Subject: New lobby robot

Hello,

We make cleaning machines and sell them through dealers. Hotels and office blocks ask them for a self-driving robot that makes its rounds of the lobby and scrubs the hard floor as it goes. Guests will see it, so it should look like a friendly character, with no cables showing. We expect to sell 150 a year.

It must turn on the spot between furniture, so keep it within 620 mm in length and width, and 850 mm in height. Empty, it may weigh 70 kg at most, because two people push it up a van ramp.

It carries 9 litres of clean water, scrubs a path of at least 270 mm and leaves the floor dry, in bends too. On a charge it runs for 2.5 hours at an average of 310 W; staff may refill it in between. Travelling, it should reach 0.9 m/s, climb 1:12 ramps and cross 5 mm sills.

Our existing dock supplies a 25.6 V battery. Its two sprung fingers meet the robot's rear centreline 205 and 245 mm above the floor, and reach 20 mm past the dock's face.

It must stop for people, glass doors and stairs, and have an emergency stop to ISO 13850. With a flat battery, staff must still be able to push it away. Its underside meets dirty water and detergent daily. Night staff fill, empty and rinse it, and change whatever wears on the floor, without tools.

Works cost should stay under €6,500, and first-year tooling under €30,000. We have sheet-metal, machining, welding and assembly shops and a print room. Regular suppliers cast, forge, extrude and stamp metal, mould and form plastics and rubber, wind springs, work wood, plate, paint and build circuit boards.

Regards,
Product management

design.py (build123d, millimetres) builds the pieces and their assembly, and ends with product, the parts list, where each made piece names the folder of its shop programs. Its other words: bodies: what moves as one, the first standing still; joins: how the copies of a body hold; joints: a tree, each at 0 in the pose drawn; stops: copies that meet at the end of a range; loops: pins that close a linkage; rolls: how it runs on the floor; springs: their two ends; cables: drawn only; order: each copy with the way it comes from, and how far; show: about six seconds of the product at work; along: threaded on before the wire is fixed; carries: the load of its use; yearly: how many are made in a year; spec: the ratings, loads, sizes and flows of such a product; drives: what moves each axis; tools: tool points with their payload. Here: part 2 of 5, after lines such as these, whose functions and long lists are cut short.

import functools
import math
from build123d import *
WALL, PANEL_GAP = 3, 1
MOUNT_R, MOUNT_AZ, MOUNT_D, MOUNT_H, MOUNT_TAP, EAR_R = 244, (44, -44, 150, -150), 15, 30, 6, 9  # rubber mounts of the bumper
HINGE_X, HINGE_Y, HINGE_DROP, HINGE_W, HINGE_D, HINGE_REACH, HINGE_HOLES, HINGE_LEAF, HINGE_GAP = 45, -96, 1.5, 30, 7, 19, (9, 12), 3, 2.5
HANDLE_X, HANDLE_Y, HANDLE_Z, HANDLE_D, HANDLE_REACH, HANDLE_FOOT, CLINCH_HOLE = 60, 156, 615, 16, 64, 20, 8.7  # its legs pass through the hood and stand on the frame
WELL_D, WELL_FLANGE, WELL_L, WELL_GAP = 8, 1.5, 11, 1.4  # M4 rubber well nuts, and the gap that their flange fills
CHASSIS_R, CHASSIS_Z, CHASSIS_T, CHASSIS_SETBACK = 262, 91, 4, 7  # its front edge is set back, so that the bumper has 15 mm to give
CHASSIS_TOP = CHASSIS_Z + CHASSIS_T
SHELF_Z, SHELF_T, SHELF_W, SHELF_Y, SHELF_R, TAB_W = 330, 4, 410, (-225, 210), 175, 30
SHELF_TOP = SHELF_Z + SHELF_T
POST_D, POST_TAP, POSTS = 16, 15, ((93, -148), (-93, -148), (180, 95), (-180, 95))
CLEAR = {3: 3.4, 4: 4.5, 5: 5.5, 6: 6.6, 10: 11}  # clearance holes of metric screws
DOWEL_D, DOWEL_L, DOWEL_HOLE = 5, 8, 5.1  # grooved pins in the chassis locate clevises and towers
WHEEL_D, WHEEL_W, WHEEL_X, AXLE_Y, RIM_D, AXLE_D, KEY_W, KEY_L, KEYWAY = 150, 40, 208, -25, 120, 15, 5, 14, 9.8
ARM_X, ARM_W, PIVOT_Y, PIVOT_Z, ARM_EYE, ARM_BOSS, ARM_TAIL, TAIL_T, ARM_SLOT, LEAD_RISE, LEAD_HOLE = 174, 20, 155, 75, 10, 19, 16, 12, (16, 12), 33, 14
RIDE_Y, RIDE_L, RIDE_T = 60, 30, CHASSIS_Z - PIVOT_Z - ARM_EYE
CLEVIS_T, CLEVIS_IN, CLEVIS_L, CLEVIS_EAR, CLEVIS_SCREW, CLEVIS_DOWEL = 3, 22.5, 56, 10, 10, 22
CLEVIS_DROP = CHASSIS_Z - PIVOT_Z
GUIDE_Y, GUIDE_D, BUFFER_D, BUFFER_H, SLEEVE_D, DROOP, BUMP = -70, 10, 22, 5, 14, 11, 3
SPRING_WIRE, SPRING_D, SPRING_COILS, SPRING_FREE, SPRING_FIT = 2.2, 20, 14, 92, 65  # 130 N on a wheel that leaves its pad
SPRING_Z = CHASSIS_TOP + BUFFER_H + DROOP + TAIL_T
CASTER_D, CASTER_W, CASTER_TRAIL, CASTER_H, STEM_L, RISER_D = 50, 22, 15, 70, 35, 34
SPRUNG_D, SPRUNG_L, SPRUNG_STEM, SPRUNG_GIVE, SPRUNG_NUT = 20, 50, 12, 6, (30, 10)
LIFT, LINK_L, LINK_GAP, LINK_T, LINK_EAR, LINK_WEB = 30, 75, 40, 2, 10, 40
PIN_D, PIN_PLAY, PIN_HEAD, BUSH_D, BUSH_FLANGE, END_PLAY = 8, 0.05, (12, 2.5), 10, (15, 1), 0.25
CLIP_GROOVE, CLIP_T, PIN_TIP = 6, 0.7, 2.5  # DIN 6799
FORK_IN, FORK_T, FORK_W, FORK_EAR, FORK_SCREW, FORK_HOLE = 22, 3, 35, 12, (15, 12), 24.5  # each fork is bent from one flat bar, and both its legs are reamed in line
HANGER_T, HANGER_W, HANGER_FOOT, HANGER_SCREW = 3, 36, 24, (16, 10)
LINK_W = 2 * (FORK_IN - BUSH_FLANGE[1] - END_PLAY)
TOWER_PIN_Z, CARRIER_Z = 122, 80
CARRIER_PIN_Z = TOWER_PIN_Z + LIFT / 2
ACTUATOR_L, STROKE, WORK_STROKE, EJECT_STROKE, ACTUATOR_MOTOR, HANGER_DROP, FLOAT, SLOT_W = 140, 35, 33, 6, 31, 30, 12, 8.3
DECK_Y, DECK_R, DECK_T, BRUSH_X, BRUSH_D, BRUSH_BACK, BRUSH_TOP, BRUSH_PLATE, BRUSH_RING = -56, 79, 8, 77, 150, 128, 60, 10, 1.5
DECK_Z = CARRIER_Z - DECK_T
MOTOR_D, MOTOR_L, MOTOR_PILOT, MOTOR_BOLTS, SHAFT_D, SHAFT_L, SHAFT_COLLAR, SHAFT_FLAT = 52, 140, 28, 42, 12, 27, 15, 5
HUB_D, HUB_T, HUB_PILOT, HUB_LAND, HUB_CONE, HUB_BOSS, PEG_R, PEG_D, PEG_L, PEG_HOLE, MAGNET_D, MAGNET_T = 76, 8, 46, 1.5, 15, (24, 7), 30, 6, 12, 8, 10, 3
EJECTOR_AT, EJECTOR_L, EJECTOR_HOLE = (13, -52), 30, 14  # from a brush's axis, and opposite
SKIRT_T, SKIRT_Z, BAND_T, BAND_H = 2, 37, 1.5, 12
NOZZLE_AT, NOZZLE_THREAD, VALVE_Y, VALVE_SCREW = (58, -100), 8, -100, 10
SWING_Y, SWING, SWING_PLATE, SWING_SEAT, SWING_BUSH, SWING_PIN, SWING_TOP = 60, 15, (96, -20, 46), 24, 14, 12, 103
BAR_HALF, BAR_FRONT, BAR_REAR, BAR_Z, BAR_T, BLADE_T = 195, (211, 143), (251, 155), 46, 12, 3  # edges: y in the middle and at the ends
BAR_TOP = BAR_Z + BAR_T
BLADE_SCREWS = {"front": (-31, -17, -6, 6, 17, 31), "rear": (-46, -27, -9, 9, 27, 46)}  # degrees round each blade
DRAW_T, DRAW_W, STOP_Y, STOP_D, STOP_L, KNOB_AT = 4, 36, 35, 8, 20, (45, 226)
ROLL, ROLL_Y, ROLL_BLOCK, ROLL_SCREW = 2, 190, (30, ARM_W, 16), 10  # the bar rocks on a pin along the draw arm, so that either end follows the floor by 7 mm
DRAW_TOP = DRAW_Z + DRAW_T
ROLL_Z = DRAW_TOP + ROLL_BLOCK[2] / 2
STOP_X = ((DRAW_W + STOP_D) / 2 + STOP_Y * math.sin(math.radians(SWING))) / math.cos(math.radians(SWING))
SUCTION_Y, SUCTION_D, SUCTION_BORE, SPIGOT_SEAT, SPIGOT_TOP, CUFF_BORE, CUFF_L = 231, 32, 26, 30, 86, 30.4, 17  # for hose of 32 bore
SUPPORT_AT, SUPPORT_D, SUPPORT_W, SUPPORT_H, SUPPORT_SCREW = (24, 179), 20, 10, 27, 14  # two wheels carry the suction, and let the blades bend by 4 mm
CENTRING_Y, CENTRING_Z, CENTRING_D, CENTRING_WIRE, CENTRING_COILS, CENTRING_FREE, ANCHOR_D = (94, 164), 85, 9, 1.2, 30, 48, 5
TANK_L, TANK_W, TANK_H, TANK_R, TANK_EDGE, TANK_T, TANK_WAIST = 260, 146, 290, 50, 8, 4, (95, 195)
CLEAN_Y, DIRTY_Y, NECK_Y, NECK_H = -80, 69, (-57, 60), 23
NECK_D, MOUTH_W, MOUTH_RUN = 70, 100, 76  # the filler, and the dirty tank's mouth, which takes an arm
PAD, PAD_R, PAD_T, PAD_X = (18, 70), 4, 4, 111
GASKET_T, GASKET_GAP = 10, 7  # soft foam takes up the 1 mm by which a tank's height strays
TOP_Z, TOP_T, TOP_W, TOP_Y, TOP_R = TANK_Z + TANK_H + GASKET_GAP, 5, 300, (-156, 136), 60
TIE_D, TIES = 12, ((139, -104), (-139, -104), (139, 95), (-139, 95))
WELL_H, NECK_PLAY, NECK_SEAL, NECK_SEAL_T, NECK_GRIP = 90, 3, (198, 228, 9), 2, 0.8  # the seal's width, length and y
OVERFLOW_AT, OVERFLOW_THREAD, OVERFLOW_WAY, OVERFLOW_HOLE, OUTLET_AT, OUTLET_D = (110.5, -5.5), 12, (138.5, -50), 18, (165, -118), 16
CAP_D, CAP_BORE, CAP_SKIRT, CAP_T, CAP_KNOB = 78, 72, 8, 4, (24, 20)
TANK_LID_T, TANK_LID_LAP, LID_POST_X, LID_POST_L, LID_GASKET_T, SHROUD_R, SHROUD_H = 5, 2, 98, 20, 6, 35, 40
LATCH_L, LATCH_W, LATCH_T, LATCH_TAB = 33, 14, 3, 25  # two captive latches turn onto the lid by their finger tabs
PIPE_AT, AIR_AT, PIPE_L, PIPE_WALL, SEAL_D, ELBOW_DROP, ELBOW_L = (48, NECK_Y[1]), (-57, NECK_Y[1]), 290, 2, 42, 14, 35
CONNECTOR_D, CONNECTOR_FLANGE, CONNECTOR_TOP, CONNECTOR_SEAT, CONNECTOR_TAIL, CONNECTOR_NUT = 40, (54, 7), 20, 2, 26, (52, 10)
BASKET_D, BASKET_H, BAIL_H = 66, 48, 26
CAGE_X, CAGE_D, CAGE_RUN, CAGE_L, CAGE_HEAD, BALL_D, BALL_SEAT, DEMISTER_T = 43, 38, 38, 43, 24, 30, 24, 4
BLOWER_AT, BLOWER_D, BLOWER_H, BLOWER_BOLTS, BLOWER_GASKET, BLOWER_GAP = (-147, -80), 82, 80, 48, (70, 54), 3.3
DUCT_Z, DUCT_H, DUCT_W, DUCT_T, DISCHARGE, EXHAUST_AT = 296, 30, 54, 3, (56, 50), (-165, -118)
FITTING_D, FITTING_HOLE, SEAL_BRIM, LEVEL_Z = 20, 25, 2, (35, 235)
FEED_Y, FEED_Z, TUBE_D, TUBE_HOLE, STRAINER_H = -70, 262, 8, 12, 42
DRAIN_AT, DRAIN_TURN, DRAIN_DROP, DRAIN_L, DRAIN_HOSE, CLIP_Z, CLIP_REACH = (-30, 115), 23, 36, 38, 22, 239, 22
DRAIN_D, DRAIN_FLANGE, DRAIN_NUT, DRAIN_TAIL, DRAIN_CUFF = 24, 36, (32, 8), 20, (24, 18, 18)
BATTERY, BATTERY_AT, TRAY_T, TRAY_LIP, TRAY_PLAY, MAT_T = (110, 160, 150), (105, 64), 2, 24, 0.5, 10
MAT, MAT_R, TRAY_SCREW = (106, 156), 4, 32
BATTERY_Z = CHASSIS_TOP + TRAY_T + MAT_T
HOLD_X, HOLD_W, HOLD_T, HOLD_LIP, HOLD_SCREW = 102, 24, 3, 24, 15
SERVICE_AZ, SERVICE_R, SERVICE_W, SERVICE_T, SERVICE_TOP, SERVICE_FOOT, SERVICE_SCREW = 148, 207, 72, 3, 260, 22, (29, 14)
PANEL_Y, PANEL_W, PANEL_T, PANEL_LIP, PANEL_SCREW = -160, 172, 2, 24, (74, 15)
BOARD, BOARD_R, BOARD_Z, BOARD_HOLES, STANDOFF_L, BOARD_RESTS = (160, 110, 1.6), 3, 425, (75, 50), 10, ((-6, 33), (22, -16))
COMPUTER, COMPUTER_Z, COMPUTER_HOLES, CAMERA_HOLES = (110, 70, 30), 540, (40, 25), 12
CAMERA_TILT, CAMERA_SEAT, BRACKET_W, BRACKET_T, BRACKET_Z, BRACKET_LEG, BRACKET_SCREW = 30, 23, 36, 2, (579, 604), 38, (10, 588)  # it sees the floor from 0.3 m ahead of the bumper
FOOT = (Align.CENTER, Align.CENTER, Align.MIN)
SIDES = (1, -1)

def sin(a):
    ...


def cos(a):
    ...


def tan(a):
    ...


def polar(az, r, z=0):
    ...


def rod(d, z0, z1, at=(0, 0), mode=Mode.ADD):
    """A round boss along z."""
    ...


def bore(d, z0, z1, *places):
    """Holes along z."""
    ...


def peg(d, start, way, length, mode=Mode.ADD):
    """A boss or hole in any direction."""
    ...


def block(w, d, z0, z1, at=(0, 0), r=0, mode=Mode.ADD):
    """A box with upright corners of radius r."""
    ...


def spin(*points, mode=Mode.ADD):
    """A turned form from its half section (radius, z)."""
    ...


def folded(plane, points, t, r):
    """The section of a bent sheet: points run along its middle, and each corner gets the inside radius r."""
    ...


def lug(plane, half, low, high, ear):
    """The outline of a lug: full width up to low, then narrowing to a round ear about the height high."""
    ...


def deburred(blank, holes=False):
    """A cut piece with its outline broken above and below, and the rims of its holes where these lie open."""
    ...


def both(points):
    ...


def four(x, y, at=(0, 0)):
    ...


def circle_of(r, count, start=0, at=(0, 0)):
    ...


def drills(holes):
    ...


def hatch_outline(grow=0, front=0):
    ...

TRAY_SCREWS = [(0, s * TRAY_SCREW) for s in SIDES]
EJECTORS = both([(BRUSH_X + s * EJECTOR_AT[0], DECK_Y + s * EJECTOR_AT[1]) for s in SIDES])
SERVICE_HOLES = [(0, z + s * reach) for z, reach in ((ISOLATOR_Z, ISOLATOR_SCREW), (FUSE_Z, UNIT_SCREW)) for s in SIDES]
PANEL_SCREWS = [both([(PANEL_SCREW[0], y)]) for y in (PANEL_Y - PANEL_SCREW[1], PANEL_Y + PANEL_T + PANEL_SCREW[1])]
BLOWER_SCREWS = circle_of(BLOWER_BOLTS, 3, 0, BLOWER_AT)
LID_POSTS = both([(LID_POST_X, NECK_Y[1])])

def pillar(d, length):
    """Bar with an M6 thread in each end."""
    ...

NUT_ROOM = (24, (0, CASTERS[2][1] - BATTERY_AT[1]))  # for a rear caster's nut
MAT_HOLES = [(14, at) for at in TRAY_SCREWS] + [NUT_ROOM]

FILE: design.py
def make_battery_tray():
    """Open at the rear, where the battery slides in."""
    t, (x, y) = TRAY_T, [v / 2 + TRAY_PLAY for v in BATTERY[:2]]
    with BuildPart() as tray:
        extrude(folded(Plane.XZ.offset(TRAY_PLAY - y), [(-x - t / 2, TRAY_LIP), (-x - t / 2, t / 2), (x + t / 2, t / 2), (x + t / 2, TRAY_LIP)], t, t), amount=2 * y - TRAY_PLAY - 3 * t, dir=(0, -1, 0))
        extrude(folded(Plane.YZ, [(-y - t / 2, TRAY_LIP), (-y - t / 2, t / 2), (0, t / 2)], t, t), amount=x - 3 * t, both=True)
        bore(CLEAR[4], 0, t, *TRAY_SCREWS)
        bore(NUT_ROOM[0], 0, t, NUT_ROOM[1])
        bore(7, 0, t, *both([(EJECTORS[2][0] - BATTERY_AT[0], EJECTORS[2][1] - BATTERY_AT[1])]))  # clears an ejector's stud
    return tray.part


def make_battery_mat():
    with BuildPart() as mat:
        block(*MAT, 0, MAT_T, r=MAT_R)
        for d, at in MAT_HOLES:
            bore(d, 0, MAT_T, at)
    return mat.part


def make_battery_bar():
    """Stands behind a battery, at y = 0, and hooks over its top. Its one screw is in the chassis, far from the plugs."""
    t, top = HOLD_T, BATTERY_Z + BATTERY[2] - CHASSIS_TOP + HOLD_T / 2
    with BuildPart() as bar:
        extrude(folded(Plane.YZ, [(HOLD_LIP, t / 2), (t / 2, t / 2), (t / 2, top), (-HOLD_LIP, top)], t, t), amount=HOLD_W / 2, both=True)
        bore(CLEAR[6], 0, t, (0, HOLD_SCREW))
    return bar.part


def make_service_panel():
    """Stands behind the left door with the isolator and the fuses, and lifts out on its leads for the left battery. z = 0 is its face, and y the height over the floor."""
    t = SERVICE_T
    with BuildPart() as panel:
        extrude(folded(Plane.YZ, [(CHASSIS_TOP + t / 2, SERVICE_FOOT), (CHASSIS_TOP + t / 2, -t / 2), (SERVICE_TOP, -t / 2)], t, t), amount=SERVICE_W / 2, both=True)
        bore(4, -t, 0, *SERVICE_HOLES)  # M4
        for s in SIDES:
            peg(CLEAR[4], (s * SERVICE_SCREW[0], CHASSIS_TOP, SERVICE_SCREW[1]), (0, 1, 0), t, Mode.SUBTRACT)
    return panel.part


def neck(dirty, grow=0, y=0):
    """The outside of a tank's neck, seen from above."""
    with BuildSketch() as plan:
        with Locations((0, y)):
            SlotCenterToCenter(MOUTH_RUN, MOUTH_W + 2 * grow) if dirty else Circle(NECK_D / 2 + grow)
    return plan.sketch


def make_top_plate():
    """The floor of the well; two tabs at its rear carry the handle."""
    t, screw = TOP_T, HANDLE_Z - TOP_Z
    with BuildPart() as plate:
        block(TOP_W, TOP_Y[1] - TOP_Y[0], 0, t, (0, sum(TOP_Y) / 2), TOP_R)
        for s in SIDES:
            extrude(folded(Plane.YZ.offset(s * HANDLE_X), [(TOP_Y[1] - t, t / 2), (HANDLE_Y - t / 2, t / 2), (HANDLE_Y - t / 2, screw - 14)], t, 1.5 * t), amount=(TAB_W - 2) / 2, both=True)
            peg(CLINCH_HOLE, (s * HANDLE_X, HANDLE_Y - t, screw), (0, 1, 0), t, Mode.SUBTRACT)
        for dirty, y in enumerate(NECK_Y):
            extrude(neck(dirty, NECK_PLAY, y), amount=t, mode=Mode.SUBTRACT)
        bore(CLEAR[6], 0, t, *TIES)
        bore(4, 0, t, *PANEL_SCREWS[1])  # M4
        bore(5, 0, t, *LID_POSTS)  # M5
        bore(OVERFLOW_THREAD, 0, t, OVERFLOW_AT)  # M12 x 1.5
    return plate.part


def make_neck_seal():
    """Bonded under the top plate; it grips both necks, at whatever height they stand."""
    with BuildPart() as seal:
        block(*NECK_SEAL[:2], 0, NECK_SEAL_T, (0, NECK_SEAL[2]), TANK_R)
        for dirty, y in enumerate(NECK_Y):
            extrude(neck(dirty, -NECK_GRIP, y), amount=NECK_SEAL_T, mode=Mode.SUBTRACT)
    return seal.part


def make_well():
    """The wall of the well: a strip with a welded seam, bedded in sealant on the top plate. It ends just under the hatch."""
    with BuildPart() as well:
        extrude(hatch_outline(PANEL_GAP + WALL), amount=WELL_H)
        extrude(hatch_outline(PANEL_GAP), amount=WELL_H, mode=Mode.SUBTRACT)
    return well.part


def make_panel():
    """Stands in front of the tanks, and carries the board, the computer and the camera. z = 0 is the shelf's top."""
    t, y, top = PANEL_T, PANEL_Y + PANEL_T / 2, TOP_Z + TOP_T - SHELF_TOP + PANEL_T / 2
    with BuildPart() as panel:
        extrude(folded(Plane.YZ, [(y - PANEL_LIP - 1, t / 2), (y, t / 2), (y, top), (y + PANEL_LIP + 1, top)], t, t), amount=PANEL_W / 2, both=True)
        bore(CLEAR[4], 0, top + t, *PANEL_SCREWS[0], *PANEL_SCREWS[1])
        with BuildSketch(Plane.XZ):
            for d, places in ((4.2, four(*BOARD_HOLES, (0, BOARD_Z))), (CLEAR[4], four(*COMPUTER_HOLES, (0, COMPUTER_Z)) + both([BRACKET_SCREW]))):
                with Locations(*[(x, z - SHELF_TOP) for x, z in places]):
                    Circle(d / 2)
        extrude(amount=-PANEL_Y + t, mode=Mode.SUBTRACT)
    return panel.part


def on_bracket(along):
    """The plane of the camera bracket's sloping face, so far above its bend."""
    way = Vector(0, -cos(CAMERA_TILT), -sin(CAMERA_TILT))
    return Plane((0, PANEL_Y - BRACKET_T / 2 - along * sin(CAMERA_TILT), BRACKET_Z[1] + along * cos(CAMERA_TILT)), x_dir=(1, 0, 0), z_dir=way).offset(BRACKET_T / 2)


def make_camera_bracket():
    t, y, end, seat = BRACKET_T, PANEL_Y - BRACKET_T / 2, on_bracket(BRACKET_LEG).offset(-BRACKET_T / 2).origin, on_bracket(CAMERA_SEAT)
    with BuildPart() as bracket:
        extrude(folded(Plane.YZ, [(y, BRACKET_Z[0]), (y, BRACKET_Z[1]), (end.Y, end.Z)], t, t), amount=BRACKET_W / 2, both=True)
        for s in SIDES:
            peg(CLEAR[4], (s * BRACKET_SCREW[0], PANEL_Y, BRACKET_SCREW[1]), (0, -1, 0), t, Mode.SUBTRACT)
            peg(CLEAR[3], seat.from_local_coords((s * CAMERA_HOLES, 0)), -seat.z_dir, t, Mode.SUBTRACT)
    return bracket.part


def make_control_board():
    with BuildPart() as board:
        block(*BOARD[:2], 0, BOARD[2], r=BOARD_R)
        bore(3.2, 0, BOARD[2], *four(*BOARD_HOLES))
    return board.part


# ---------------------------------------------------------------- running gear
AXLE_AT, TAIL_AT, TAIL_TOP = (PIVOT_Y - AXLE_Y, WHEEL_D / 2 - PIVOT_Z), PIVOT_Y - GUIDE_Y, SPRING_Z - PIVOT_Z


def arm_outline():
    """A slim beam under the chassis, the axle's boss, and a tail that reaches over the chassis."""
    (x, y), r, end, low, knee = AXLE_AT, ARM_BOSS, TAIL_AT + ARM_TAIL, TAIL_TOP - TAIL_T, (70, -ARM_EYE)
    turn = math.degrees(math.atan2(knee[1] - y, knee[0] - x) + math.acos(r / math.dist(knee, AXLE_AT)))
    touch = (x + r * cos(turn), y + r * sin(turn))
    with BuildSketch() as side:
        with BuildLine():
            FilletPolyline((0, ARM_EYE), (x - 52, ARM_EYE), (x - 14, TAIL_TOP), (x + r, TAIL_TOP), radius=12)
            FilletPolyline((x + r, TAIL_TOP), (end, TAIL_TOP), (end, low), (x + r + 7, low), radius=3)
            RadiusArc((x + r + 7, low), (x + r, low - 7), -7)
            Line((x + r, low - 7), (x + r, y))
            ThreePointArc((x + r, y), (x, y - r), touch)
            FilletPolyline(touch, knee, (0, -ARM_EYE), radius=60)
            ThreePointArc((0, -ARM_EYE), (-ARM_EYE, 0), (0, ARM_EYE))
        make_face()
    return side.sketch


def make_swing_arm():
    """x runs forward from the pivot, y is up."""
    half = ARM_W / 2
    with BuildPart() as arm:
        extrude(arm_outline(), amount=half, both=True)
        bore(BUSH_D, -half, half)
        bore(AXLE_D, -half, half, AXLE_AT)
        bore(LEAD_HOLE, -half, half, (AXLE_AT[0], AXLE_AT[1] + LEAD_RISE))
        chamfer([e for e in arm.edges().filter_by(GeomType.CIRCLE) if e.is_closed], 0.4)
        block(KEY_W, KEYWAY, -half, half, (AXLE_AT[0], AXLE_AT[1] + KEYWAY / 2), mode=Mode.SUBTRACT)  # keyway to DIN 6885
        with BuildSketch(Plane.XZ):
            with Locations((TAIL_AT, 0)):
                SlotOverall(*ARM_SLOT)
        extrude(amount=TAIL_TOP, both=True, mode=Mode.SUBTRACT)
    return arm.part


def make_clevis():
    """Hangs under the chassis, and carries a swing arm."""
    t, half, top = CLEVIS_T, (CLEVIS_IN + CLEVIS_T) / 2, CLEVIS_DROP + CLEVIS_EAR
    with BuildPart() as clevis:
        extrude(folded(Plane.XZ, [(-half, top + 1), (-half, t / 2), (half, t / 2), (half, top + 1)], t, t), amount=CLEVIS_L / 2, both=True)
        extrude(lug(Plane.YZ, CLEVIS_L / 2, CLEVIS_DROP - 4, CLEVIS_DROP, CLEVIS_EAR), amount=CLEVIS_L, both=True, mode=Mode.INTERSECT)
        peg(PIN_D, (-CLEVIS_L, 0, CLEVIS_DROP), (1, 0, 0), 2 * CLEVIS_L, Mode.SUBTRACT)
        bore(5, 0, t, (0, CLEVIS_SCREW), (0, -CLEVIS_SCREW))  # M5
        bore(DOWEL_HOLE, 0, t, (0, CLEVIS_DOWEL), (0, -CLEVIS_DOWEL))
    return clevis.part


CLEVIS_GRIP, LINK_GRIP, CLIP_PLAY = CLEVIS_IN + 2 * CLEVIS_T, 2 * (FORK_IN + FORK_T), 0.6


def clipped_pin(grip):
    """A headed pin with the groove for an E-clip."""
    r, groove = (PIN_D - PIN_PLAY) / 2, grip + CLIP_PLAY
    with BuildPart() as pin:
        rod(PIN_HEAD[0], -PIN_HEAD[1], 0)
        rod(2 * r, 0, groove + CLIP_T + PIN_TIP)
        chamfer([e for group in (pin.edges().group_by(Axis.Z)[k] for k in (0, -1)) for e in group], 0.5)
        spin((CLIP_GROOVE / 2, groove), (r + 1, groove), (r + 1, groove + CLIP_T + 0.05), (CLIP_GROOVE / 2, groove + CLIP_T + 0.05), mode=Mode.SUBTRACT)
    return pin.part


def make_clevis_pin():
    return clipped_pin(CLEVIS_GRIP)


def make_link_pin():
    return clipped_pin(LINK_GRIP)


GUIDE_L = SPRING_Z + SPRING_FIT - CHASSIS_TOP


def make_spring_guide():
    return pillar(GUIDE_D, GUIDE_L)


def tube(outer, inner, length):
    with BuildPart() as part:
        rod(outer, 0, length)
        bore(inner, 0, length)
    return part.part


def make_wheel_spring():
    return tube(SPRING_D, SPRING_D - 2 * SPRING_WIRE, SPRING_FIT)


def make_buffer():
    return tube(BUFFER_D, GUIDE_D + 0.4, BUFFER_H)


def make_ride_pad():
    with BuildPart() as strip:
        block(ARM_W, RIDE_L, 0, RIDE_T, r=PAD_R)
    return strip.part


def make_caster_riser():
    with BuildPart() as riser:
        add(tube(RISER_D, CLEAR[10], CHASSIS_Z - CASTER_H))
        chamfer([e for e in riser.edges().filter_by(GeomType.CIRCLE) if e.radius > CLEAR[10]], 0.5)
    return riser.part


# ---------------------------------------------------------------- lifts
def link_fork(low_pin):
    t, x, top = FORK_T, FORK_IN + FORK_T / 2, low_pin + LINK_GAP + FORK_EAR
    with BuildPart() as fork:
        extrude(folded(Plane.XZ, [(-x, top), (-x, t / 2), (x, t / 2), (x, top)], t, t), amount=FORK_W / 2, both=True)
        for z in (low_pin, low_pin + LINK_GAP):
            peg(PIN_D, (-LINK_GRIP, 0, z), (1, 0, 0), 2 * LINK_GRIP, Mode.SUBTRACT)
        bore(CLEAR[4], 0, t, *four(*FORK_SCREW))
    return fork.part


def make_hanger_cheek():
    """Hangs under the shelf, with the slot for an actuator's top pin; x = 0 is its inner face. A pair is screwed down on a gauge that keys into both slots."""
    t, high = HANGER_T, HANGER_DROP - 2
    with BuildPart() as angle:
        extrude(folded(Plane.XZ, [(t / 2, high + FORK_EAR + 1), (t / 2, t / 2), (HANGER_FOOT, t / 2)], t, t), amount=HANGER_W / 2, both=True)
        extrude(lug(Plane.YZ, HANGER_W / 2, HANGER_DROP - FLOAT, high, FORK_EAR), amount=HANGER_FOOT, mode=Mode.INTERSECT)
        bore(CLEAR[4], 0, t, *[(HANGER_SCREW[0], s * HANGER_SCREW[1]) for s in SIDES])
        with BuildSketch(Plane.YZ):
            with Locations((0, HANGER_DROP - FLOAT / 2)):
                SlotOverall(FLOAT + PIN_D, SLOT_W, rotation=90)
        extrude(amount=t, mode=Mode.SUBTRACT)
    return angle.part


def make_tower_fork():
    with BuildPart() as fork:
        add(link_fork(TOWER_PIN_Z - CHASSIS_TOP))
        bore(DOWEL_HOLE, 0, FORK_T, (0, FORK_SCREW[1]), (0, -FORK_SCREW[1]))
    return fork.part


def make_carrier_fork():
    """On the squeegee, the swing housing passes through its base."""
    with BuildPart() as fork:
        add(link_fork(CARRIER_PIN_Z - CARRIER_Z))
        bore(FORK_HOLE, 0, FORK_T)
    return fork.part


def make_link():
    """A channel with four ears; it runs along -y from the tower's pin."""
    t, x, top = LINK_T, (LINK_W - LINK_T) / 2, LINK_EAR + 2 * LINK_T
    with BuildPart() as link:
        extrude(folded(Plane.XZ.offset(LINK_L / 2), [(-x, 0), (-x, top), (x, top), (x, 0)], t, t), amount=LINK_WEB / 2, both=True)
        with BuildSketch(*[Plane.YZ.offset(s * x - t / 2) for s in SIDES]):
            with Locations((-LINK_L / 2, 0)):
                SlotCenterToCenter(LINK_L, 2 * LINK_EAR)
        extrude(amount=t)
        for y in (0, -LINK_L):
            peg(BUSH_D, (-LINK_W, y, 0), (1, 0, 0), 2 * LINK_W, Mode.SUBTRACT)
    return link.part


# ---------------------------------------------------------------- brush deck
SKIRT_WRAP, EDGE_TAP = 165, 7.5
CARRIER_SCREWS = four(*FORK_SCREW)
MOTOR_SCREWS = [at for s in SIDES for at in circle_of(MOTOR_BOLTS / 2, 4, 45, (s * BRUSH_X, 0))]
SKIRT_SCREWS = [Plane(Vector(s * x, 0, DECK_T / 2) + polar(s * az, DECK_R), z_dir=polar(s * az, 1)) for s in SIDES for x, az in ((35, 0), (BRUSH_X, 45), (BRUSH_X, 105), (BRUSH_X, 152))]


def deck_plate_blank():
    with BuildPart() as deck:
        with BuildSketch():
            SlotCenterToCenter(2 * BRUSH_X, 2 * DECK_R)
        extrude(amount=DECK_T)
        bore(MOTOR_PILOT + 0.3, 0, DECK_T, *both([(BRUSH_X, 0)]))
        bore(CLEAR[5], 0, DECK_T, *MOTOR_SCREWS)
        bore(CLEAR[4], 0, DECK_T, *both([(VALVE_SCREW, VALVE_Y - DECK_Y)]))
        bore(4, 0, DECK_T, *CARRIER_SCREWS)  # M4
        bore(EJECTOR_HOLE, 0, DECK_T, *[(x, y - DECK_Y) for x, y in EJECTORS])
        bore(NOZZLE_THREAD, 0, DECK_T, *both([(NOZZLE_AT[0], NOZZLE_AT[1] - DECK_Y)]))
        for plane in SKIRT_SCREWS:
            peg(4, plane.offset(1).origin, -plane.z_dir, EDGE_TAP + 1, Mode.SUBTRACT)  # M4
    return deck.part


def make_deck_plate():
    return deburred(deck_plate_blank())


def round_the_deck(r, t, z0, z1):
    """A strip round the deck's front and ends, with the skirt's screw holes."""
    far = polar(SKIRT_WRAP, 2 * DECK_R)
    with BuildPart() as strip:
        with BuildSketch(Plane.XY.offset(z0)):
            SlotCenterToCenter(2 * BRUSH_X, 2 * (r + t))
            SlotCenterToCenter(2 * BRUSH_X, 2 * r, mode=Mode.SUBTRACT)
            Polygon((-BRUSH_X, 0), (BRUSH_X, 0), (BRUSH_X + far.X, far.Y), (-BRUSH_X - far.X, far.Y), align=None, mode=Mode.SUBTRACT)
        extrude(amount=z1 - z0)
        add(drills([(CLEAR[4], plane.offset(6)) for plane in SKIRT_SCREWS]), mode=Mode.SUBTRACT)
    return strip.part


def make_skirt():
    return round_the_deck(DECK_R, SKIRT_T, SKIRT_Z - DECK_Z, (DECK_T + BAND_H) / 2)


def skirt_band_blank():
    return round_the_deck(DECK_R + SKIRT_T, BAND_T, (DECK_T - BAND_H) / 2, (DECK_T + BAND_H) / 2)


def make_skirt_band():
    return deburred(skirt_band_blank())


PEGS, MAGNETS, HUB_NOSE, SET_SCREW_WAY = circle_of(PEG_R, 3, 60), circle_of(PEG_R, 3, 0), HUB_LAND + HUB_CONE, (5.5, 22)


def make_brush_hub():
    """z = 0 is the face that the brush lies against. Its pilot is a cone with a short land, on which the brush can't cock; its boss stops on the shaft's collar."""
    top, pilot = HUB_T + HUB_BOSS[1], (HUB_PILOT - 0.4) / 2
    with BuildPart() as hub:
        rod(HUB_D, 0, HUB_T)
        rod(HUB_BOSS[0], HUB_T, top)
        spin((0, -HUB_NOSE), (pilot - HUB_CONE, -HUB_NOSE), (pilot, -HUB_LAND), (pilot, 0), (0, 0))
        bore(SHAFT_D, -HUB_NOSE, top)
        chamfer([e for e in hub.edges().filter_by(GeomType.CIRCLE) if e.radius > HUB_D / 2 - 1 or e.radius < SHAFT_D / 2 + 1 or e.center().Z > HUB_T + 1], 0.5)
        bore(PEG_D, 0, HUB_T, *PEGS)
        bore(MAGNET_D + 0.1, 0, MAGNET_T, *MAGNETS)
        peg(5, (0, 0, HUB_T / 2), (0, 1, 0), HUB_D / 2, Mode.SUBTRACT)  # M5 set screw
        peg(SET_SCREW_WAY[0], (0, HUB_D / 2, HUB_T / 2), (0, -1, 0), SET_SCREW_WAY[1], Mode.SUBTRACT)
    return hub.part


# ---------------------------------------------------------------- squeegee
def bar_arc(edge):
    """Centre, radius and half angle of the bar's front or rear edge, and the way that points out of the bar."""
    middle, end = {"front": BAR_FRONT, "rear": BAR_REAR}[edge]
    r = (BAR_HALF**2 + (middle - end) ** 2) / (2 * (middle - end))
    return middle - r, r, math.degrees(math.asin(BAR_HALF / r)), -1 if edge == "front" else 1


def blade_screws(edge):
    y, r, _, out = bar_arc(edge)
    return [Plane((r * sin(a), y + r * cos(a), BAR_T / 2), z_dir=(out * sin(a), out * cos(a), 0)) for a in BLADE_SCREWS[edge]]

def squeegee_bar_blank():
    with BuildPart() as bar:
        with BuildSketch():
            with BuildLine():
                for middle, end in (BAR_FRONT, BAR_REAR):
                    ThreePointArc((-BAR_HALF, end), (0, middle), (BAR_HALF, end))
                for s in SIDES:
                    Line((s * BAR_HALF, BAR_FRONT[1]), (s * BAR_HALF, BAR_REAR[1]))
            make_face()
        extrude(amount=BAR_T)
        bore(SPIGOT_SEAT, 0, BAR_T, (0, SUCTION_Y))
        bore(6, 0, BAR_T, *both([KNOB_AT]))  # M6
        for plane in blade_screws("front") + blade_screws("rear"):
            peg(4, plane.offset(1).origin, -plane.z_dir, EDGE_TAP + 1, Mode.SUBTRACT)  # M4
    return bar.part


def make_squeegee_bar():
    return deburred(squeegee_bar_blank(), holes=True)


def along_the_bar(edge, off, t, z0, z1, notches=(), slotted=False):
    y, r, half, out = bar_arc(edge)
    with BuildPart() as strip:
        with BuildSketch(Plane((0, y, 0), x_dir=(sin(half), cos(half), 0), z_dir=(cos(half), -sin(half), 0))):
            with Locations((r + out * (off + t / 2), (z0 + z1) / 2)):
                Rectangle(t, z1 - z0)
        revolve(axis=Axis((0, y, 0), (0, 0, 1)), revolution_arc=2 * half)
        add(drills([(CLEAR[4], plane.offset(6)) for plane in blade_screws(edge)]), mode=Mode.SUBTRACT)
        for a in BLADE_SCREWS[edge] if slotted else ():
            with Locations(Location((r * sin(a), y + r * cos(a), BAR_T / 2), (0, 0, -a))):
                Box(CLEAR[4], 4 * t, BAR_T, align=FOOT, mode=Mode.SUBTRACT)
        for a in notches:
            with Locations(Location((r * sin(a), y + r * cos(a), z0), (0, 0, -a))):
                Box(4, 4 * t, 10, mode=Mode.SUBTRACT)
    return strip.part


def make_front_blade():
    """Notched, so that water gets in behind it."""
    return along_the_bar("front", 0, BLADE_T, LIFT - BAR_Z, BAR_T, range(-30, 31, 12), slotted=True)


def make_rear_blade():
    """Both blades hang in open slots under their bands: a worn one is set 3 mm lower, or turned end for end to a fresh edge."""
    return along_the_bar("rear", 0, BLADE_T, LIFT - BAR_Z, BAR_T, slotted=True)


def blade_band_blank(edge):
    return along_the_bar(edge, BLADE_T, BAND_T, (BAR_T - BAND_H) / 2, (BAR_T + BAND_H) / 2)


def make_blade_band(edge):
    return deburred(blade_band_blank(edge))


SUPPORT_SCREWS = both([(SUPPORT_AT[0], SUPPORT_AT[1] + s * SUPPORT_SCREW) for s in SIDES])
ROLL_SCREWS = both([(ROLL_SCREW, ROLL_Y)])


def make_draw_arm():
    """From the swing pin back over the support wheels to the roll block; the pin is at its origin."""
    w, u, v, rear = DRAW_W / 2, SUPPORT_AT[0] + SUPPORT_W, SUPPORT_AT[1] - SWING_Y - SUPPORT_SCREW - 7, ROLL_Y - SWING_Y + ROLL_BLOCK[1] / 2
    side = [(w, 0), (w, v - 16), (u, v), (u, rear)]
    with BuildPart() as arm:
        with BuildSketch():
            with BuildLine():
                FilletPolyline(*side, *[(-a, b) for a, b in side[::-1]], radius=5)
                ThreePointArc((-w, 0), (0, -w), (w, 0))
            make_face()
        extrude(amount=DRAW_T)
        bore(CLEAR[6], 0, DRAW_T, (0, 0))
        bore(CLEAR[4], 0, DRAW_T, *[(a, b - SWING_Y) for a, b in ROLL_SCREWS])
        bore(4, 0, DRAW_T, (0, CENTRING_Y[1] - SWING_Y), *[(a, b - SWING_Y) for a, b in SUPPORT_SCREWS])  # M4
    return arm.part


def make_roll_block():
    """Stands on the end of the draw arm, with the bushes of the roll pin."""
    w, long, high = ROLL_BLOCK
    with BuildPart() as bearing:
        block(w, long, 0, high)
        peg(BUSH_D, (0, -long / 2, high / 2), (0, 1, 0), long, Mode.SUBTRACT)
        chamfer(bearing.edges().filter_by(GeomType.CIRCLE), 0.4)
        bore(4, 0, high, *both([(ROLL_SCREW, 0)]))  # M4
    return bearing.part


def make_bar_yoke():
    """Its foot lies on the bar, at z = 0, and its hook goes over the roll block. The corners of its front leg stop on the draw arm."""
    t, w, pin = CLEVIS_T, DRAW_W / 2, ROLL_Z - BAR_TOP
    front, rear = [ROLL_Y - s * (CLEVIS_IN + t) / 2 for s in SIDES]
    top, toe, foot = pin + ROLL_BLOCK[2] / 2 + 1 + t / 2, pin - (ROLL_BLOCK[2] / 2 - w * sin(ROLL)) / cos(ROLL), rear + 2.5 * t
    side = [(KNOB_AT[0] + 14, foot), (KNOB_AT[0] + 14, KNOB_AT[1] + 12), (w, SUCTION_Y + SUCTION_D / 2 + 8)]
    with BuildPart() as yoke:
        with BuildSketch() as plan:
            Polygon(*side, *[(-a, b) for a, b in side[::-1]], align=None)
            fillet(plan.vertices(), 8)
        extrude(amount=t)
        extrude(folded(Plane.YZ, [(front, toe), (front, top), (rear, top), (rear, t / 2), (foot + t, t / 2)], t, t), amount=w, both=True)
        peg(PIN_D, (0, front - t, pin), (0, 1, 0), CLEVIS_GRIP + t, Mode.SUBTRACT)
        bore(CLEAR[6], 0, t, *both([KNOB_AT]))
        bore(SUCTION_D + 1, 0, t, (0, SUCTION_Y))
    return yoke.part


def make_swing_plate():
    w, front, rear = SWING_PLATE
    with BuildPart() as plate:
        block(w, rear - front, 0, DECK_T, (0, (front + rear) / 2), 6)
        bore(SWING_SEAT, 0, DECK_T)
        bore(4, 0, DECK_T, *CARRIER_SCREWS, (0, CENTRING_Y[0] - SWING_Y))  # M4
        bore(STOP_D, 0, DECK_T, *both([(STOP_X, STOP_Y)]))
    return plate.part


SWING_FLANGE, SWING_COLLAR, SWING_CLIP, HOUSING_RING, RING_PLAY = (34, 3), (24, 2.8), (10, 1.2), (22.9, 1.2), 0.2  # groove to DIN 471
SWING_GROOVE = SWING_TOP + BUSH_FLANGE[1] + 0.2 - DRAW_TOP


def make_swing_housing():
    """Pressed into the swing plate from below, and kept there by a retaining ring over the carrier's fork; z = 0 is the plate's underside."""
    low = DECK_T + FORK_T + RING_PLAY
    high = low + HOUSING_RING[1] + 0.1
    with BuildPart() as housing:
        rod(SWING_FLANGE[0], -SWING_FLANGE[1], 0)
        rod(SWING_SEAT + 0.04, 0, low)
        rod(HOUSING_RING[0], low, high)
        rod(SWING_SEAT - 0.05, high, SWING_TOP - DECK_Z)
        bore(SWING_BUSH, -SWING_FLANGE[1], SWING_TOP - DECK_Z)
        chamfer([e for group in (housing.edges().group_by(Axis.Z)[k] for k in (0, -1)) for e in group], 0.5)
    return housing.part


def make_swing_pin():
    r, (groove, clip) = (SWING_PIN - PIN_PLAY) / 2, SWING_CLIP
    with BuildPart() as pin:
        rod(SWING_COLLAR[0], 0, SWING_COLLAR[1])
        rod(2 * r, SWING_COLLAR[1], SWING_GROOVE + clip + PIN_TIP)
        chamfer([e for group in (pin.edges().group_by(Axis.Z)[k] for k in (0, -1)) for e in group], 0.5)
        spin((groove / 2, SWING_GROOVE), (r + 1, SWING_GROOVE), (r + 1, SWING_GROOVE + clip + 0.05), (groove / 2, SWING_GROOVE + clip + 0.05), mode=Mode.SUBTRACT)
        bore(6, 0, POST_TAP)  # M6
    return pin.part


def make_spigot():
    """Bonded into the bar; z = 0 is the bar's top."""
    with BuildPart() as spigot:
        rod(SPIGOT_SEAT - 0.2, 1 - BAR_T, 0)
        rod(SUCTION_D, 0, SPIGOT_TOP - BAR_TOP)
        chamfer([e for group in (spigot.edges().group_by(Axis.Z)[k] for k in (0, -1)) for e in group], 0.5)
        bore(SUCTION_BORE, -BAR_T, SPIGOT_TOP)
    return spigot.part


CENTRING_L = CENTRING_Y[1] - CENTRING_Y[0] - ANCHOR_D


def make_centring_spring():
    return tube(CENTRING_D, CENTRING_D - 2 * CENTRING_WIRE, CENTRING_L)


# ---------------------------------------------------------------- tanks
TANK_Y = (CLEAN_Y, DIRTY_Y)


def tank_body(dirty, depth=0, dome=12):
    """The neck is moulded shut, with a dome that is cut off."""
    shift, groove, top = depth * tan(13), 4, TANK_H - depth
    levels = [(depth, 0)] + [row for z in TANK_WAIST for row in ((z - shift, 0), (z + 8 - shift, groove), (z + 16 + shift, groove), (z + 24 + shift, 0))] + [(top, 0)]
    with BuildPart() as body:
        for z, inset in levels:
            with BuildSketch(Plane.XY.offset(z)):
                RectangleRounded(TANK_L - 2 * (depth + inset), TANK_W - 2 * (depth + inset), TANK_R - depth - inset)
        loft(ruled=True)
        fillet([e for k in (0, -1) for e in body.edges().group_by(Axis.Z)[k]], TANK_EDGE - depth)
        extrude(Plane.XY.offset(top) * neck(dirty, -depth, NECK_Y[dirty] - TANK_Y[dirty]), amount=NECK_H + dome)
        fillet(body.edges().group_by(Axis.Z)[-1], TANK_EDGE - depth)
        shoulder = next(f for f in body.faces() if f.inner_wires())
        fillet(shoulder.inner_wires()[0].edges(), 3 + depth)
    return body.part


def tank_holes(dirty):
    floor = lambda x, y: Plane((x, y - DIRTY_Y, 0), z_dir=(0, 0, -1))
    level = (FITTING_HOLE, Plane((TANK_L / 2, 0, LEVEL_Z[dirty]), z_dir=(1, 0, 0)))
    if dirty:
        return [level, (CONNECTOR_D + 1, floor(*PIPE_AT)), (CONNECTOR_D + 1, floor(*AIR_AT)), (DRAIN_D + 1, floor(*DRAIN_AT))]
    return [level, (TUBE_HOLE, Plane((-TANK_L / 2, FEED_Y - CLEAN_Y, FEED_Z), z_dir=(-1, 0, 0)))]


def make_tank(dirty):
    with BuildPart() as tank:
        add(tank_body(dirty))
        add(tank_body(dirty, TANK_T), mode=Mode.SUBTRACT)
        block(TANK_L, TANK_W, TANK_H + NECK_H, TANK_H + 2 * NECK_H, mode=Mode.SUBTRACT)
        add([Solid.make_cylinder(d / 2, TANK_T + 3, plane.offset(-TANK_T - 2)) for d, plane in tank_holes(dirty)], mode=Mode.SUBTRACT)
    return tank.part


def make_tank_cap():
    """Lies loosely over the filler, so that the tank breathes; z = 0 is the neck's rim."""
    with BuildPart() as cap:
        rod(CAP_D, -CAP_SKIRT, CAP_T)
        rod(CAP_KNOB[0], CAP_T, CAP_T + CAP_KNOB[1])
        chamfer([e for e in cap.edges().filter_by(GeomType.CIRCLE) if e.radius > CAP_D / 2 - 1 or e.center().Z > CAP_T + 1], 1)
        bore(CAP_BORE, -CAP_SKIRT, 0)
    return cap.part


def make_tank_lid():
    """Shuts the dirty tank's mouth; z = 0 is its underside. A rim finds the mouth, and the latches ride up its chamfer to two ribs.
    Its shroud laps half the basket's rim, so that the jet and its spray leave on the side away from the air intake."""
    t, rib, inside, grip, basket = TANK_LID_T, 2.5, -TANK_T - 2, 28, (PIPE_AT[0], 0)
    with BuildPart() as lid:
        rod(2 * (SHROUD_R + rib), -SHROUD_H, 0, basket)
        bore(2 * SHROUD_R, -SHROUD_H, 0, basket)
        split(bisect_by=Plane.YZ.offset(PIPE_AT[0]), keep=Keep.BOTTOM)
        with BuildSketch():
            add(neck(True, inside))
            add(neck(True, inside - rib), mode=Mode.SUBTRACT)
        extrude(amount=-10)
        extrude(neck(True, TANK_LID_LAP), amount=t)
        chamfer(lid.edges().group_by(Axis.Z)[-1], 2)
        block(72, 12, t, t + grip, r=4)
        block(56, 12, t, t + grip - 6, mode=Mode.SUBTRACT)
        for s in SIDES:
            block(10, 4, t, t + LATCH_T + 1, (s * (LID_POST_X - LATCH_L + 12), LATCH_W / 2 + 2))
    return lid.part


def make_lid_latch():
    """Turns on its post, at the origin, and reaches along -x over the lid."""
    t, r = LATCH_T, LATCH_W / 2
    with BuildPart() as latch:
        extrude(folded(Plane.XZ, [(0, t / 2), (t / 2 - LATCH_L, t / 2), (t / 2 - LATCH_L, LATCH_TAB)], t, t), amount=r, both=True)
        rod(LATCH_W, 0, t)
        bore(CLEAR[5], 0, t)
    return latch.part


def make_lid_gasket():
    """Squeezed by a third on the mouth's rim, when the latches are shut."""
    with BuildPart() as gasket:
        extrude(neck(True, TANK_LID_LAP), amount=LID_GASKET_T)
        extrude(neck(True, -TANK_T - 1.8), amount=LID_GASKET_T, mode=Mode.SUBTRACT)
    return gasket.part


def pad(t):
    with BuildPart() as strip:
        block(*PAD, 0, t, r=PAD_R)
    return strip.part


def make_tank_pad():
    return pad(PAD_T)


def make_tank_gasket():
    return pad(GASKET_T)


def make_blower_gasket():
    return tube(*BLOWER_GASKET, PAD_T)


def make_standpipe():
    return tube(SUCTION_D, SUCTION_D - 2 * PIPE_WALL, PIPE_L)


def make_debris_basket():
    """Hangs on the standpipe's mouth, at z = 0; the water falls back into it from the lid, and leaves by its floor and by slots on the +x side. It lifts out by its bail.
    Put in the wrong way round, its two lugs stand under the shroud, and the lid does not shut."""
    t, r, sleeve, low, rim = 1.6, BASKET_D / 2, SUCTION_D / 2 + 0.3, 4 - BASKET_H, 8
    with BuildPart() as basket:
        rod(BASKET_D, rim, BAIL_H)
        bore(BASKET_D - 2 * t, rim, BAIL_H - 3)
        block(12, BASKET_D + 2, rim, BAIL_H, mode=Mode.INTERSECT)
        spin((sleeve, low), (r, low), (r, rim), (r - t, rim), (r - t, low + t), (sleeve + t, low + t), (sleeve + t, 2), (sleeve - 2.5, 2), (sleeve - 2.5, 0), (sleeve, 0))
        with Locations((0, 0, low + 20)):
            with PolarLocations(r, 15, -84, 180):
                Box(3 * t, 2.5, 28, mode=Mode.SUBTRACT)
        with Locations((0, 0, rim / 2)):
            with PolarLocations(r + 1.5, 2, -60, 240):
                Box(5, 3, rim)
        bore(3, low, low + t, *circle_of((r + sleeve) / 2, 12))
    return basket.part


def cage_outline(grow=0, x=0):
    with BuildSketch() as plan:
        with Locations((x, 0)):
            SlotCenterToCenter(CAGE_RUN, CAGE_D + 2 * grow, rotation=90)
    return plan.sketch


def make_float_cage():
    """Sits on the air pipe's mouth, at z = 0. Beside the pipe, an open frame spreads the foam, and four ribs guide the ball to its seat: the air passes all round the ball."""
    t, middle, cage, rib, reach = 2.4, (CAGE_X / 2, 0), (CAGE_X, 0), 7, 12.5
    with BuildPart() as head:
        extrude(Plane.XY.offset(-CAGE_L) * cage_outline(0, CAGE_X), amount=t)
        extrude(Plane.XY.offset(-CAGE_L) * cage_outline(-rib / 2, CAGE_X), amount=t, mode=Mode.SUBTRACT)
        for at in four((CAGE_D - rib) / 2, reach, cage):
            block(rib, t, -CAGE_L, 0, at)
        for s in SIDES:
            rod(rib / 2 - 0.5, -CAGE_L, 0, (CAGE_X, s * (CAGE_RUN + CAGE_D - rib / 2) / 2))
        extrude(cage_outline(0, CAGE_X), amount=t)
        for inset, mode in ((0, Mode.ADD), (t, Mode.SUBTRACT)):
            with BuildSketch(Plane.XY.offset(inset)):
                with Locations(middle):
                    SlotCenterToCenter(CAGE_X, CAGE_D - 2 * inset)
            extrude(amount=CAGE_HEAD - 2 * inset, mode=mode)
        rod(CAGE_D, -20, 0)
        bore(SUCTION_D + 0.4, -20, 0)
        bore(SUCTION_D - 2 * PIPE_WALL, 0, t)
        bore(BALL_SEAT, 0, t, cage)
    return head.part


def make_air_duct():
    """Hangs under the shelf, and leads from the air pipe to the blower; z = 0 is its underside."""
    t, run = DUCT_T, Vector(AIR_AT) - Vector(BLOWER_AT)
    middle, turn = Vector(BLOWER_AT) + run / 2, math.degrees(math.atan2(run.Y, run.X))
    with BuildPart() as duct:
        for at in BLOWER_SCREWS:
            rod(11, 0, SHELF_Z - DUCT_Z, at)
        for inset, mode in ((0, Mode.ADD), (t, Mode.SUBTRACT)):
            with BuildSketch(Plane.XY.offset(inset)):
                with Locations(middle):
                    SlotCenterToCenter(run.length, DUCT_W - 2 * inset, rotation=turn)
                with Locations(BLOWER_AT):
                    Circle(BLOWER_BOLTS - 4 - inset)
            extrude(amount=DUCT_H - 2 * inset, mode=mode)
        bore(SEAL_D, DUCT_H - t, DUCT_H, AIR_AT)
        bore(SUCTION_D, 0, t, BLOWER_AT)
        bore(CLEAR[4] + 0.3, 0, SHELF_Z - DUCT_Z, *BLOWER_SCREWS)
    return duct.part


# ---------------------------------------------------------------- standard parts
BUTTON = {3: (5.7, 1.65, 2), 4: (7.6, 2.2, 2.5), 5: (9.5, 2.75, 3), 6: (10.5, 3.3, 4)}  # ISO 7380: head, height, key


def socket(across, z0, z1, mode=Mode.SUBTRACT):
    with BuildSketch(Plane.XY.offset(z0)) as plan:
        RegularPolygon(across / 2, 6, major_radius=False)
    extrude(plan.sketch, amount=z1 - z0, mode=mode)


@functools.cache
def make_screw(d, length):
    head, high, key = BUTTON[d]
    with BuildPart() as screw:
        spin((0, -length), (0.39 * d, -length), (d / 2, 0.12 * d - length), (d / 2, 0), (head / 2, 0), (head / 2, 0.15 * high), (0.44 * head, 0.45 * high), (0.33 * head, 0.8 * high), (0.21 * head, high), (0, high))
        socket(key, 0.4 * high, high)
    return screw.part


def make_set_screw():
    with BuildPart() as screw:
        spin((0, -8), (1.9, -8), (2.5, -7.4), (2.5, 0), (0, 0))
        socket(2.5, -3, 0)
    return screw.part


def make_nut(d, across, high):
    with BuildPart() as nut:
        socket(across, 0, high, Mode.ADD)
        bore(d, 0, high)
    return nut.part


def make_bar(d, z0, z1):
    with BuildPart() as bar:
        rod(d, z0, z1)
        chamfer(bar.edges().filter_by(GeomType.CIRCLE), 0.3)
    return bar.part


def make_grooved_pin(d, length):
    """Its upper half swells beside three grooves, and bites into the hole; drawn round"""
    with BuildPart() as pin:
        spin((0, 0), (d / 2 - 0.4, 0), (d / 2, 0.4), (d / 2, length / 2), (d / 2 + 0.02, length / 2 + 1), (d / 2 + 0.02, length - 0.4), (d / 2 - 0.4, length), (0, length))
    return pin.part


def make_retaining_ring():
    groove, t = HOUSING_RING
    with BuildPart() as ring:
        add(tube(groove + 7, groove, t))
        block(groove, 3, 0, t, (groove / 2, 0), mode=Mode.SUBTRACT)
    return ring.part


def make_clip(groove, outside, t):
    with BuildPart() as clip:
        add(tube(outside, groove, t))
        block(outside, 0.82 * groove, 0, t, (outside / 2, 0), mode=Mode.SUBTRACT)
    return clip.part


def make_bush(inside, outside, flange, length):
    """Flanged polymer bush; the flange stands on z = 0."""
    with BuildPart() as bush:
        rod(outside, -length, 0)
        rod(flange, 0, BUSH_FLANGE[1])
        bore(inside, -length, BUSH_FLANGE[1])
    return bush.part


def make_well_nut():
    with BuildPart() as nut:
        rod(WELL_D, WELL_FLANGE - WELL_L, 0)
        rod(WELL_D + 3, 0, WELL_FLANGE)
        bore(4, -WELL_L, WELL_FLANGE)
    return nut.part


def make_rubber_mount():
    with BuildPart() as mount:
        rod(MOUNT_D, 0, MOUNT_H)
        bore(4, 0, MOUNT_TAP)
        bore(4, MOUNT_H - MOUNT_TAP, MOUNT_H)
    return mount.part


def make_clinch_nut():
    with BuildPart() as nut:
        rod(CLINCH_HOLE, -0.9, 0)
        rod(11, 0, 4)
        bore(6, -0.9, 4)
    return nut.part


def make_lock_nut():
    with BuildPart() as nut:
        socket(8, 0, 4.7, Mode.ADD)
        rod(7.5, 4.7, 6.2)
        bore(5, 0, 6.2)
    return nut.part


def make_spacer(d, across, length, stud, top=0):
    """A hexagon with a stud under it, and perhaps one on top."""
    with BuildPart() as spacer:
        socket(across, 0, length, Mode.ADD)
        rod(d, -stud, length + top)
    return spacer.part


def make_lead_bush():
    with BuildPart() as bush:
        rod(CLEAR[6], -CHASSIS_T, 0)
        rod(9, 0, 1.5)
        bore(3, -CHASSIS_T, 1.5)
    return bush.part


def make_handle():
    """A bow handle that is screwed on from the front; z = 0 is its feet."""
    top = HANDLE_REACH + HANDLE_D / 2 + 2
    with BuildPart() as handle:
        peg(HANDLE_D - 2, (-HANDLE_X, 0, HANDLE_REACH), (1, 0, 0), 2 * HANDLE_X)
        for s in SIDES:
            rod(HANDLE_D, 0, top, (s * HANDLE_X, 0))
        fillet(handle.edges().group_by(Axis.Z)[-1], 2)
        bore(CLEAR[6], 0, top, *both([(HANDLE_X, 0)]))
        bore(11, HANDLE_FOOT, top, *both([(HANDLE_X, 0)]))
    return handle.part


def make_key():
    with BuildPart() as key:
        with BuildSketch():
            SlotOverall(KEY_L, KEY_W)
        extrude(amount=KEY_W)
    return key.part


def make_grommet(hole):
    r, lip = hole / 2, 2
    with BuildPart() as grommet:
        spin((r - 2, -2), (r + lip, -2), (r + lip, 0), (r, 0), (r, SHELF_T), (r + lip, SHELF_T), (r + lip, SHELF_T + 2), (r - 2, SHELF_T + 2))
    return grommet.part


def make_anchor(length, stud):
    with BuildPart() as anchor:
        rod(4, -stud, 0)
        socket(8, 0, length - 8.5 if length > 12 else 0.4, Mode.ADD)
        rod(ANCHOR_D, 0, length)
        spin((ANCHOR_D / 2 - 0.7, length - 5), (ANCHOR_D, length - 5), (ANCHOR_D, length - 3), (ANCHOR_D / 2 - 0.7, length - 3), mode=Mode.SUBTRACT)  # for the spring's hook
    return anchor.part


def make_star_knob():
    with BuildPart() as knob:
        rod(6, -14, 0)
        rod(14, 0, 9)
        rod(32, 9, 20)
        bore(10, 9, 20, *circle_of(18, 6))
    return knob.part


def make_hinge_leaf(way):
    """One leaf of a friction hinge: on the hood (way 1), with the pin, or on the lid (way -1). The pin lies along x."""
    top, r = HINGE_DROP - WALL, HINGE_D / 2
    with BuildPart() as leaf:
        for x0, x1 in ((-HINGE_W / 2, -6), (6, HINGE_W / 2)) if way > 0 else ((-5.9, 5.9),):
            peg(HINGE_D, (x0, 0, 0), (1, 0, 0), x1 - x0)
            block(x1 - x0, 8, top - HINGE_LEAF, top, ((x0 + x1) / 2, way * 4))
        block(HINGE_W, HINGE_REACH - 6, top - HINGE_LEAF, top, (0, way * (HINGE_REACH + 6) / 2))
        peg(3, (-6, 0, 0), (1, 0, 0), 12, Mode.ADD if way > 0 else Mode.SUBTRACT)
        bore(3, top - HINGE_LEAF, top, *both([(HINGE_HOLES[0], way * HINGE_HOLES[1])]))
    return leaf.part


# ---------------------------------------------------------------- bought drives
HUB_GAP = WHEEL_X - WHEEL_W / 2 - ARM_X - ARM_W / 2  # between the arm and the wheel
KEY_SEAT = AXLE_D / 2 - 3


def make_hub_stator():
    """Axle, wound stator, brake and encoder of a hub motor. z points outward from the arm's face, y up."""
    with BuildPart() as stator:
        rod(96, HUB_GAP + 9, HUB_GAP + 29)
        with Locations((0, 0, HUB_GAP + 19)):
            with PolarLocations(40, 18):
                Box(18, 3, 20, mode=Mode.SUBTRACT)
        spin((0, 0.5 - ARM_W), (AXLE_D / 2 - 0.5, 0.5 - ARM_W), (AXLE_D / 2 - 0.01, 1 - ARM_W), (AXLE_D / 2 - 0.01, 0), (13, 0), (13, HUB_GAP + 1), (40, HUB_GAP + 1), (40, HUB_GAP + 6), (26, HUB_GAP + 6),
             (26, HUB_GAP + 30), (10, HUB_GAP + 30), (10, HUB_GAP + 36), (0, HUB_GAP + 36))
        rod(12, 1, HUB_GAP + 1, (0, LEAD_RISE))
        with BuildSketch(Plane((0, KEY_SEAT, -ARM_W / 2), x_dir=(0, 0, 1), z_dir=(0, 1, 0))):
            SlotOverall(KEY_L, KEY_W)
        extrude(amount=KEY_W, mode=Mode.SUBTRACT)
        bore(6, -ARM_W, 12 - ARM_W)
    return stator.part


def make_hub_rotor():
    """Rim, magnet ring and side plates; z = 0 is the tyre's inner face."""
    r, w = RIM_D / 2, WHEEL_W
    with BuildPart() as rotor:
        spin((40.05, 0), (r, 0), (r, w), (r - 10, w), (r - 13, w - 3), (0, w - 3), (0, w - 3.8), (10.05, w - 3.8), (10.05, w - 9.8), (48.7, w - 9.8), (48.7, 6.2), (40.05, 6.2))
    return rotor.part


def make_hub_cover():
    r, w = RIM_D / 2 - 13, WHEEL_W
    with BuildPart() as cover:
        spin((0, w - 3), (r, w - 3), (r, w - 2), (20, w - 1), (18, w), (0, w))
    return cover.part


def make_tyre():
    r = WHEEL_D / 2
    with BuildPart() as tyre:
        add(tube(WHEEL_D, RIM_D, WHEEL_W))
        fillet([e for e in tyre.edges().filter_by(GeomType.CIRCLE) if e.radius > r - 1], 7)
        for z in (WHEEL_W / 2 - 7, WHEEL_W / 2 + 5):
            spin((r - 1.5, z), (r + 1, z), (r + 1, z + 2), (r - 1.5, z + 2), mode=Mode.SUBTRACT)
    return tyre.part


def make_caster_stem(d, length, head=0):
    """The origin of the caster's parts lies on the floor, under its stem."""
    h = CASTER_H
    with BuildPart() as stem:
        spin((0, h - 16), (8, h - 16), (8, h - 14), (5, h - 14), (5, h - 6), (21, h - 6), (21, h - 3), (17, h), (d / 2, h), (d / 2, h + length), (0, h + length))
        if head:
            rod(head, h + length, h + length + 3)
    return stem.part


def make_sprung_sleeve():
    """The threaded cartridge in which a front caster's stem slides. Its spring is left out"""
    foot = CASTER_H + SPRUNG_GIVE
    with BuildPart() as sleeve:
        rod(SPRUNG_D, foot, foot + SPRUNG_L)
        bore(SPRUNG_STEM + 0.1, foot, foot + SPRUNG_L)
    return sleeve.part


def make_caster_fork():
    low, high, r, x = CASTER_H - 13.95, CASTER_H - 6.05, CASTER_D / 2, CASTER_W / 2 + 0.2
    with BuildPart() as fork:
        with BuildSketch(Plane.XZ):
            for s in SIDES:
                Polygon(*[(s * u, z) for u, z in ((x, r - 8), (x + 3, r - 8), (x + 4, r + 4), (x + 11, low - 10), (x + 11, low + 1), (x + 1, low + 1), (x, r + 6))][::s], align=None)
        extrude(amount=2 * r, both=True)
        with BuildSketch(Plane.YZ):
            Polygon((CASTER_TRAIL - 6, r - 8), (CASTER_TRAIL + 8, r - 8), (CASTER_TRAIL + 9, r + 4), (14, low + 1), (-14, low + 1), (-10, low - 12), align=None)
        extrude(amount=2 * r, both=True, mode=Mode.INTERSECT)
        rod(2 * r + 3, low, high)
        bore(10.1, low, high)
        peg(8, (-x, CASTER_TRAIL, r), (1, 0, 0), 2 * x)
    return fork.part


def make_caster_wheel():
    with BuildPart() as wheel:
        Cylinder(CASTER_D / 2, CASTER_W, rotation=(0, 90, 0))
        fillet(wheel.edges().filter_by(GeomType.CIRCLE), 3)
        Cylinder(4.05, CASTER_W, rotation=(0, 90, 0), mode=Mode.SUBTRACT)
    return wheel.part


def make_support_fork():
    """A small fixed castor; z = 0 is the top of its plate."""
    x, axle = SUPPORT_W / 2 + 0.2, SUPPORT_D / 2 - SUPPORT_H
    with BuildPart() as fork:
        block(20, 2 * SUPPORT_SCREW + 10, -2, 0, r=3)
        for s in SIDES:
            block(2, 12, axle - 5, -2, (s * (x + 1), 0))
        peg(4, (-x, 0, axle), (1, 0, 0), 2 * x)
        bore(CLEAR[4], -2, 0, (0, SUPPORT_SCREW), (0, -SUPPORT_SCREW))
    return fork.part


def make_support_wheel():
    with BuildPart() as wheel:
        Cylinder(SUPPORT_D / 2, SUPPORT_W, rotation=(0, 90, 0))
        fillet(wheel.edges().filter_by(GeomType.CIRCLE), 2)
        Cylinder(2.05, SUPPORT_W, rotation=(0, 90, 0), mode=Mode.SUBTRACT)
    return wheel.part


def make_actuator_case():
    """The eye's pin lies along x at the origin; the rod leaves toward -z, and the motor lies beside it at +x."""
    with BuildPart() as case:
        peg(18, (-11, 0, 0), (1, 0, 0), 22)
        block(22, 18, -24, 0)
        block(ACTUATOR_MOTOR + 33, 36, -48, -24, (ACTUATOR_MOTOR / 2, 0), 16)
        rod(30, -104, -48, (ACTUATOR_MOTOR, 0))
        rod(30, -116, -48)
        bore(18.1, -116, -44)
        peg(PIN_D, (-11, 0, 0), (1, 0, 0), 22, Mode.SUBTRACT)
    return case.part


def make_actuator_rod():
    with BuildPart() as ram:
        rod(18, -ACTUATOR_L - 8, -52)
        peg(PIN_D, (-11, 0, -ACTUATOR_L), (1, 0, 0), 22, Mode.SUBTRACT)
    return ram.part


def make_gearmotor():
    """z = 0 is its flange; the shaft points down."""
    with BuildPart() as motor:
        spin((0, -2), (MOTOR_PILOT / 2, -2), (MOTOR_PILOT / 2, 0), (MOTOR_D / 2, 0), (MOTOR_D / 2, 52), (MOTOR_D / 2 - 1.5, 52), (MOTOR_D / 2 - 1.5, 56), (MOTOR_D / 2, 56), (MOTOR_D / 2, MOTOR_L - 3), (MOTOR_D / 2 - 3, MOTOR_L), (0, MOTOR_L))
        block(14, 10, MOTOR_L, MOTOR_L + 8)  # keyed socket
        spin((0, -2), (SHAFT_COLLAR / 2 + 0.05, -2), (SHAFT_COLLAR / 2 + 0.05, 20), (15.1, 20), (15.1, 26.2), (0, 26.2), mode=Mode.SUBTRACT)
        bore(5, 0, 10, *circle_of(MOTOR_BOLTS / 2, 4, 45))
    return motor.part


def make_gearmotor_shaft():
    r, tip, collar = SHAFT_D / 2 - 0.01, -SHAFT_L, BRUSH_TOP + HUB_T + HUB_BOSS[1] - CARRIER_Z
    with BuildPart() as shaft:
        spin((0, tip), (r - 0.5, tip), (r, tip + 0.5), (r, collar), (SHAFT_COLLAR / 2, collar), (SHAFT_COLLAR / 2, 20.1), (15, 20.1), (15, 26.1), (0, 26.1))
        block(SHAFT_D, 4, tip, tip + 16, (0, SHAFT_FLAT + 2), mode=Mode.SUBTRACT)
    return shaft.part


RING_SECTION = ((0, 0), (0, -BRUSH_RING), (HUB_D / 2 + 2, -BRUSH_RING), (HUB_D / 2 + 2, -BRUSH_RING / 2), (HUB_D / 2, -BRUSH_RING / 2), (HUB_D / 2, 0))
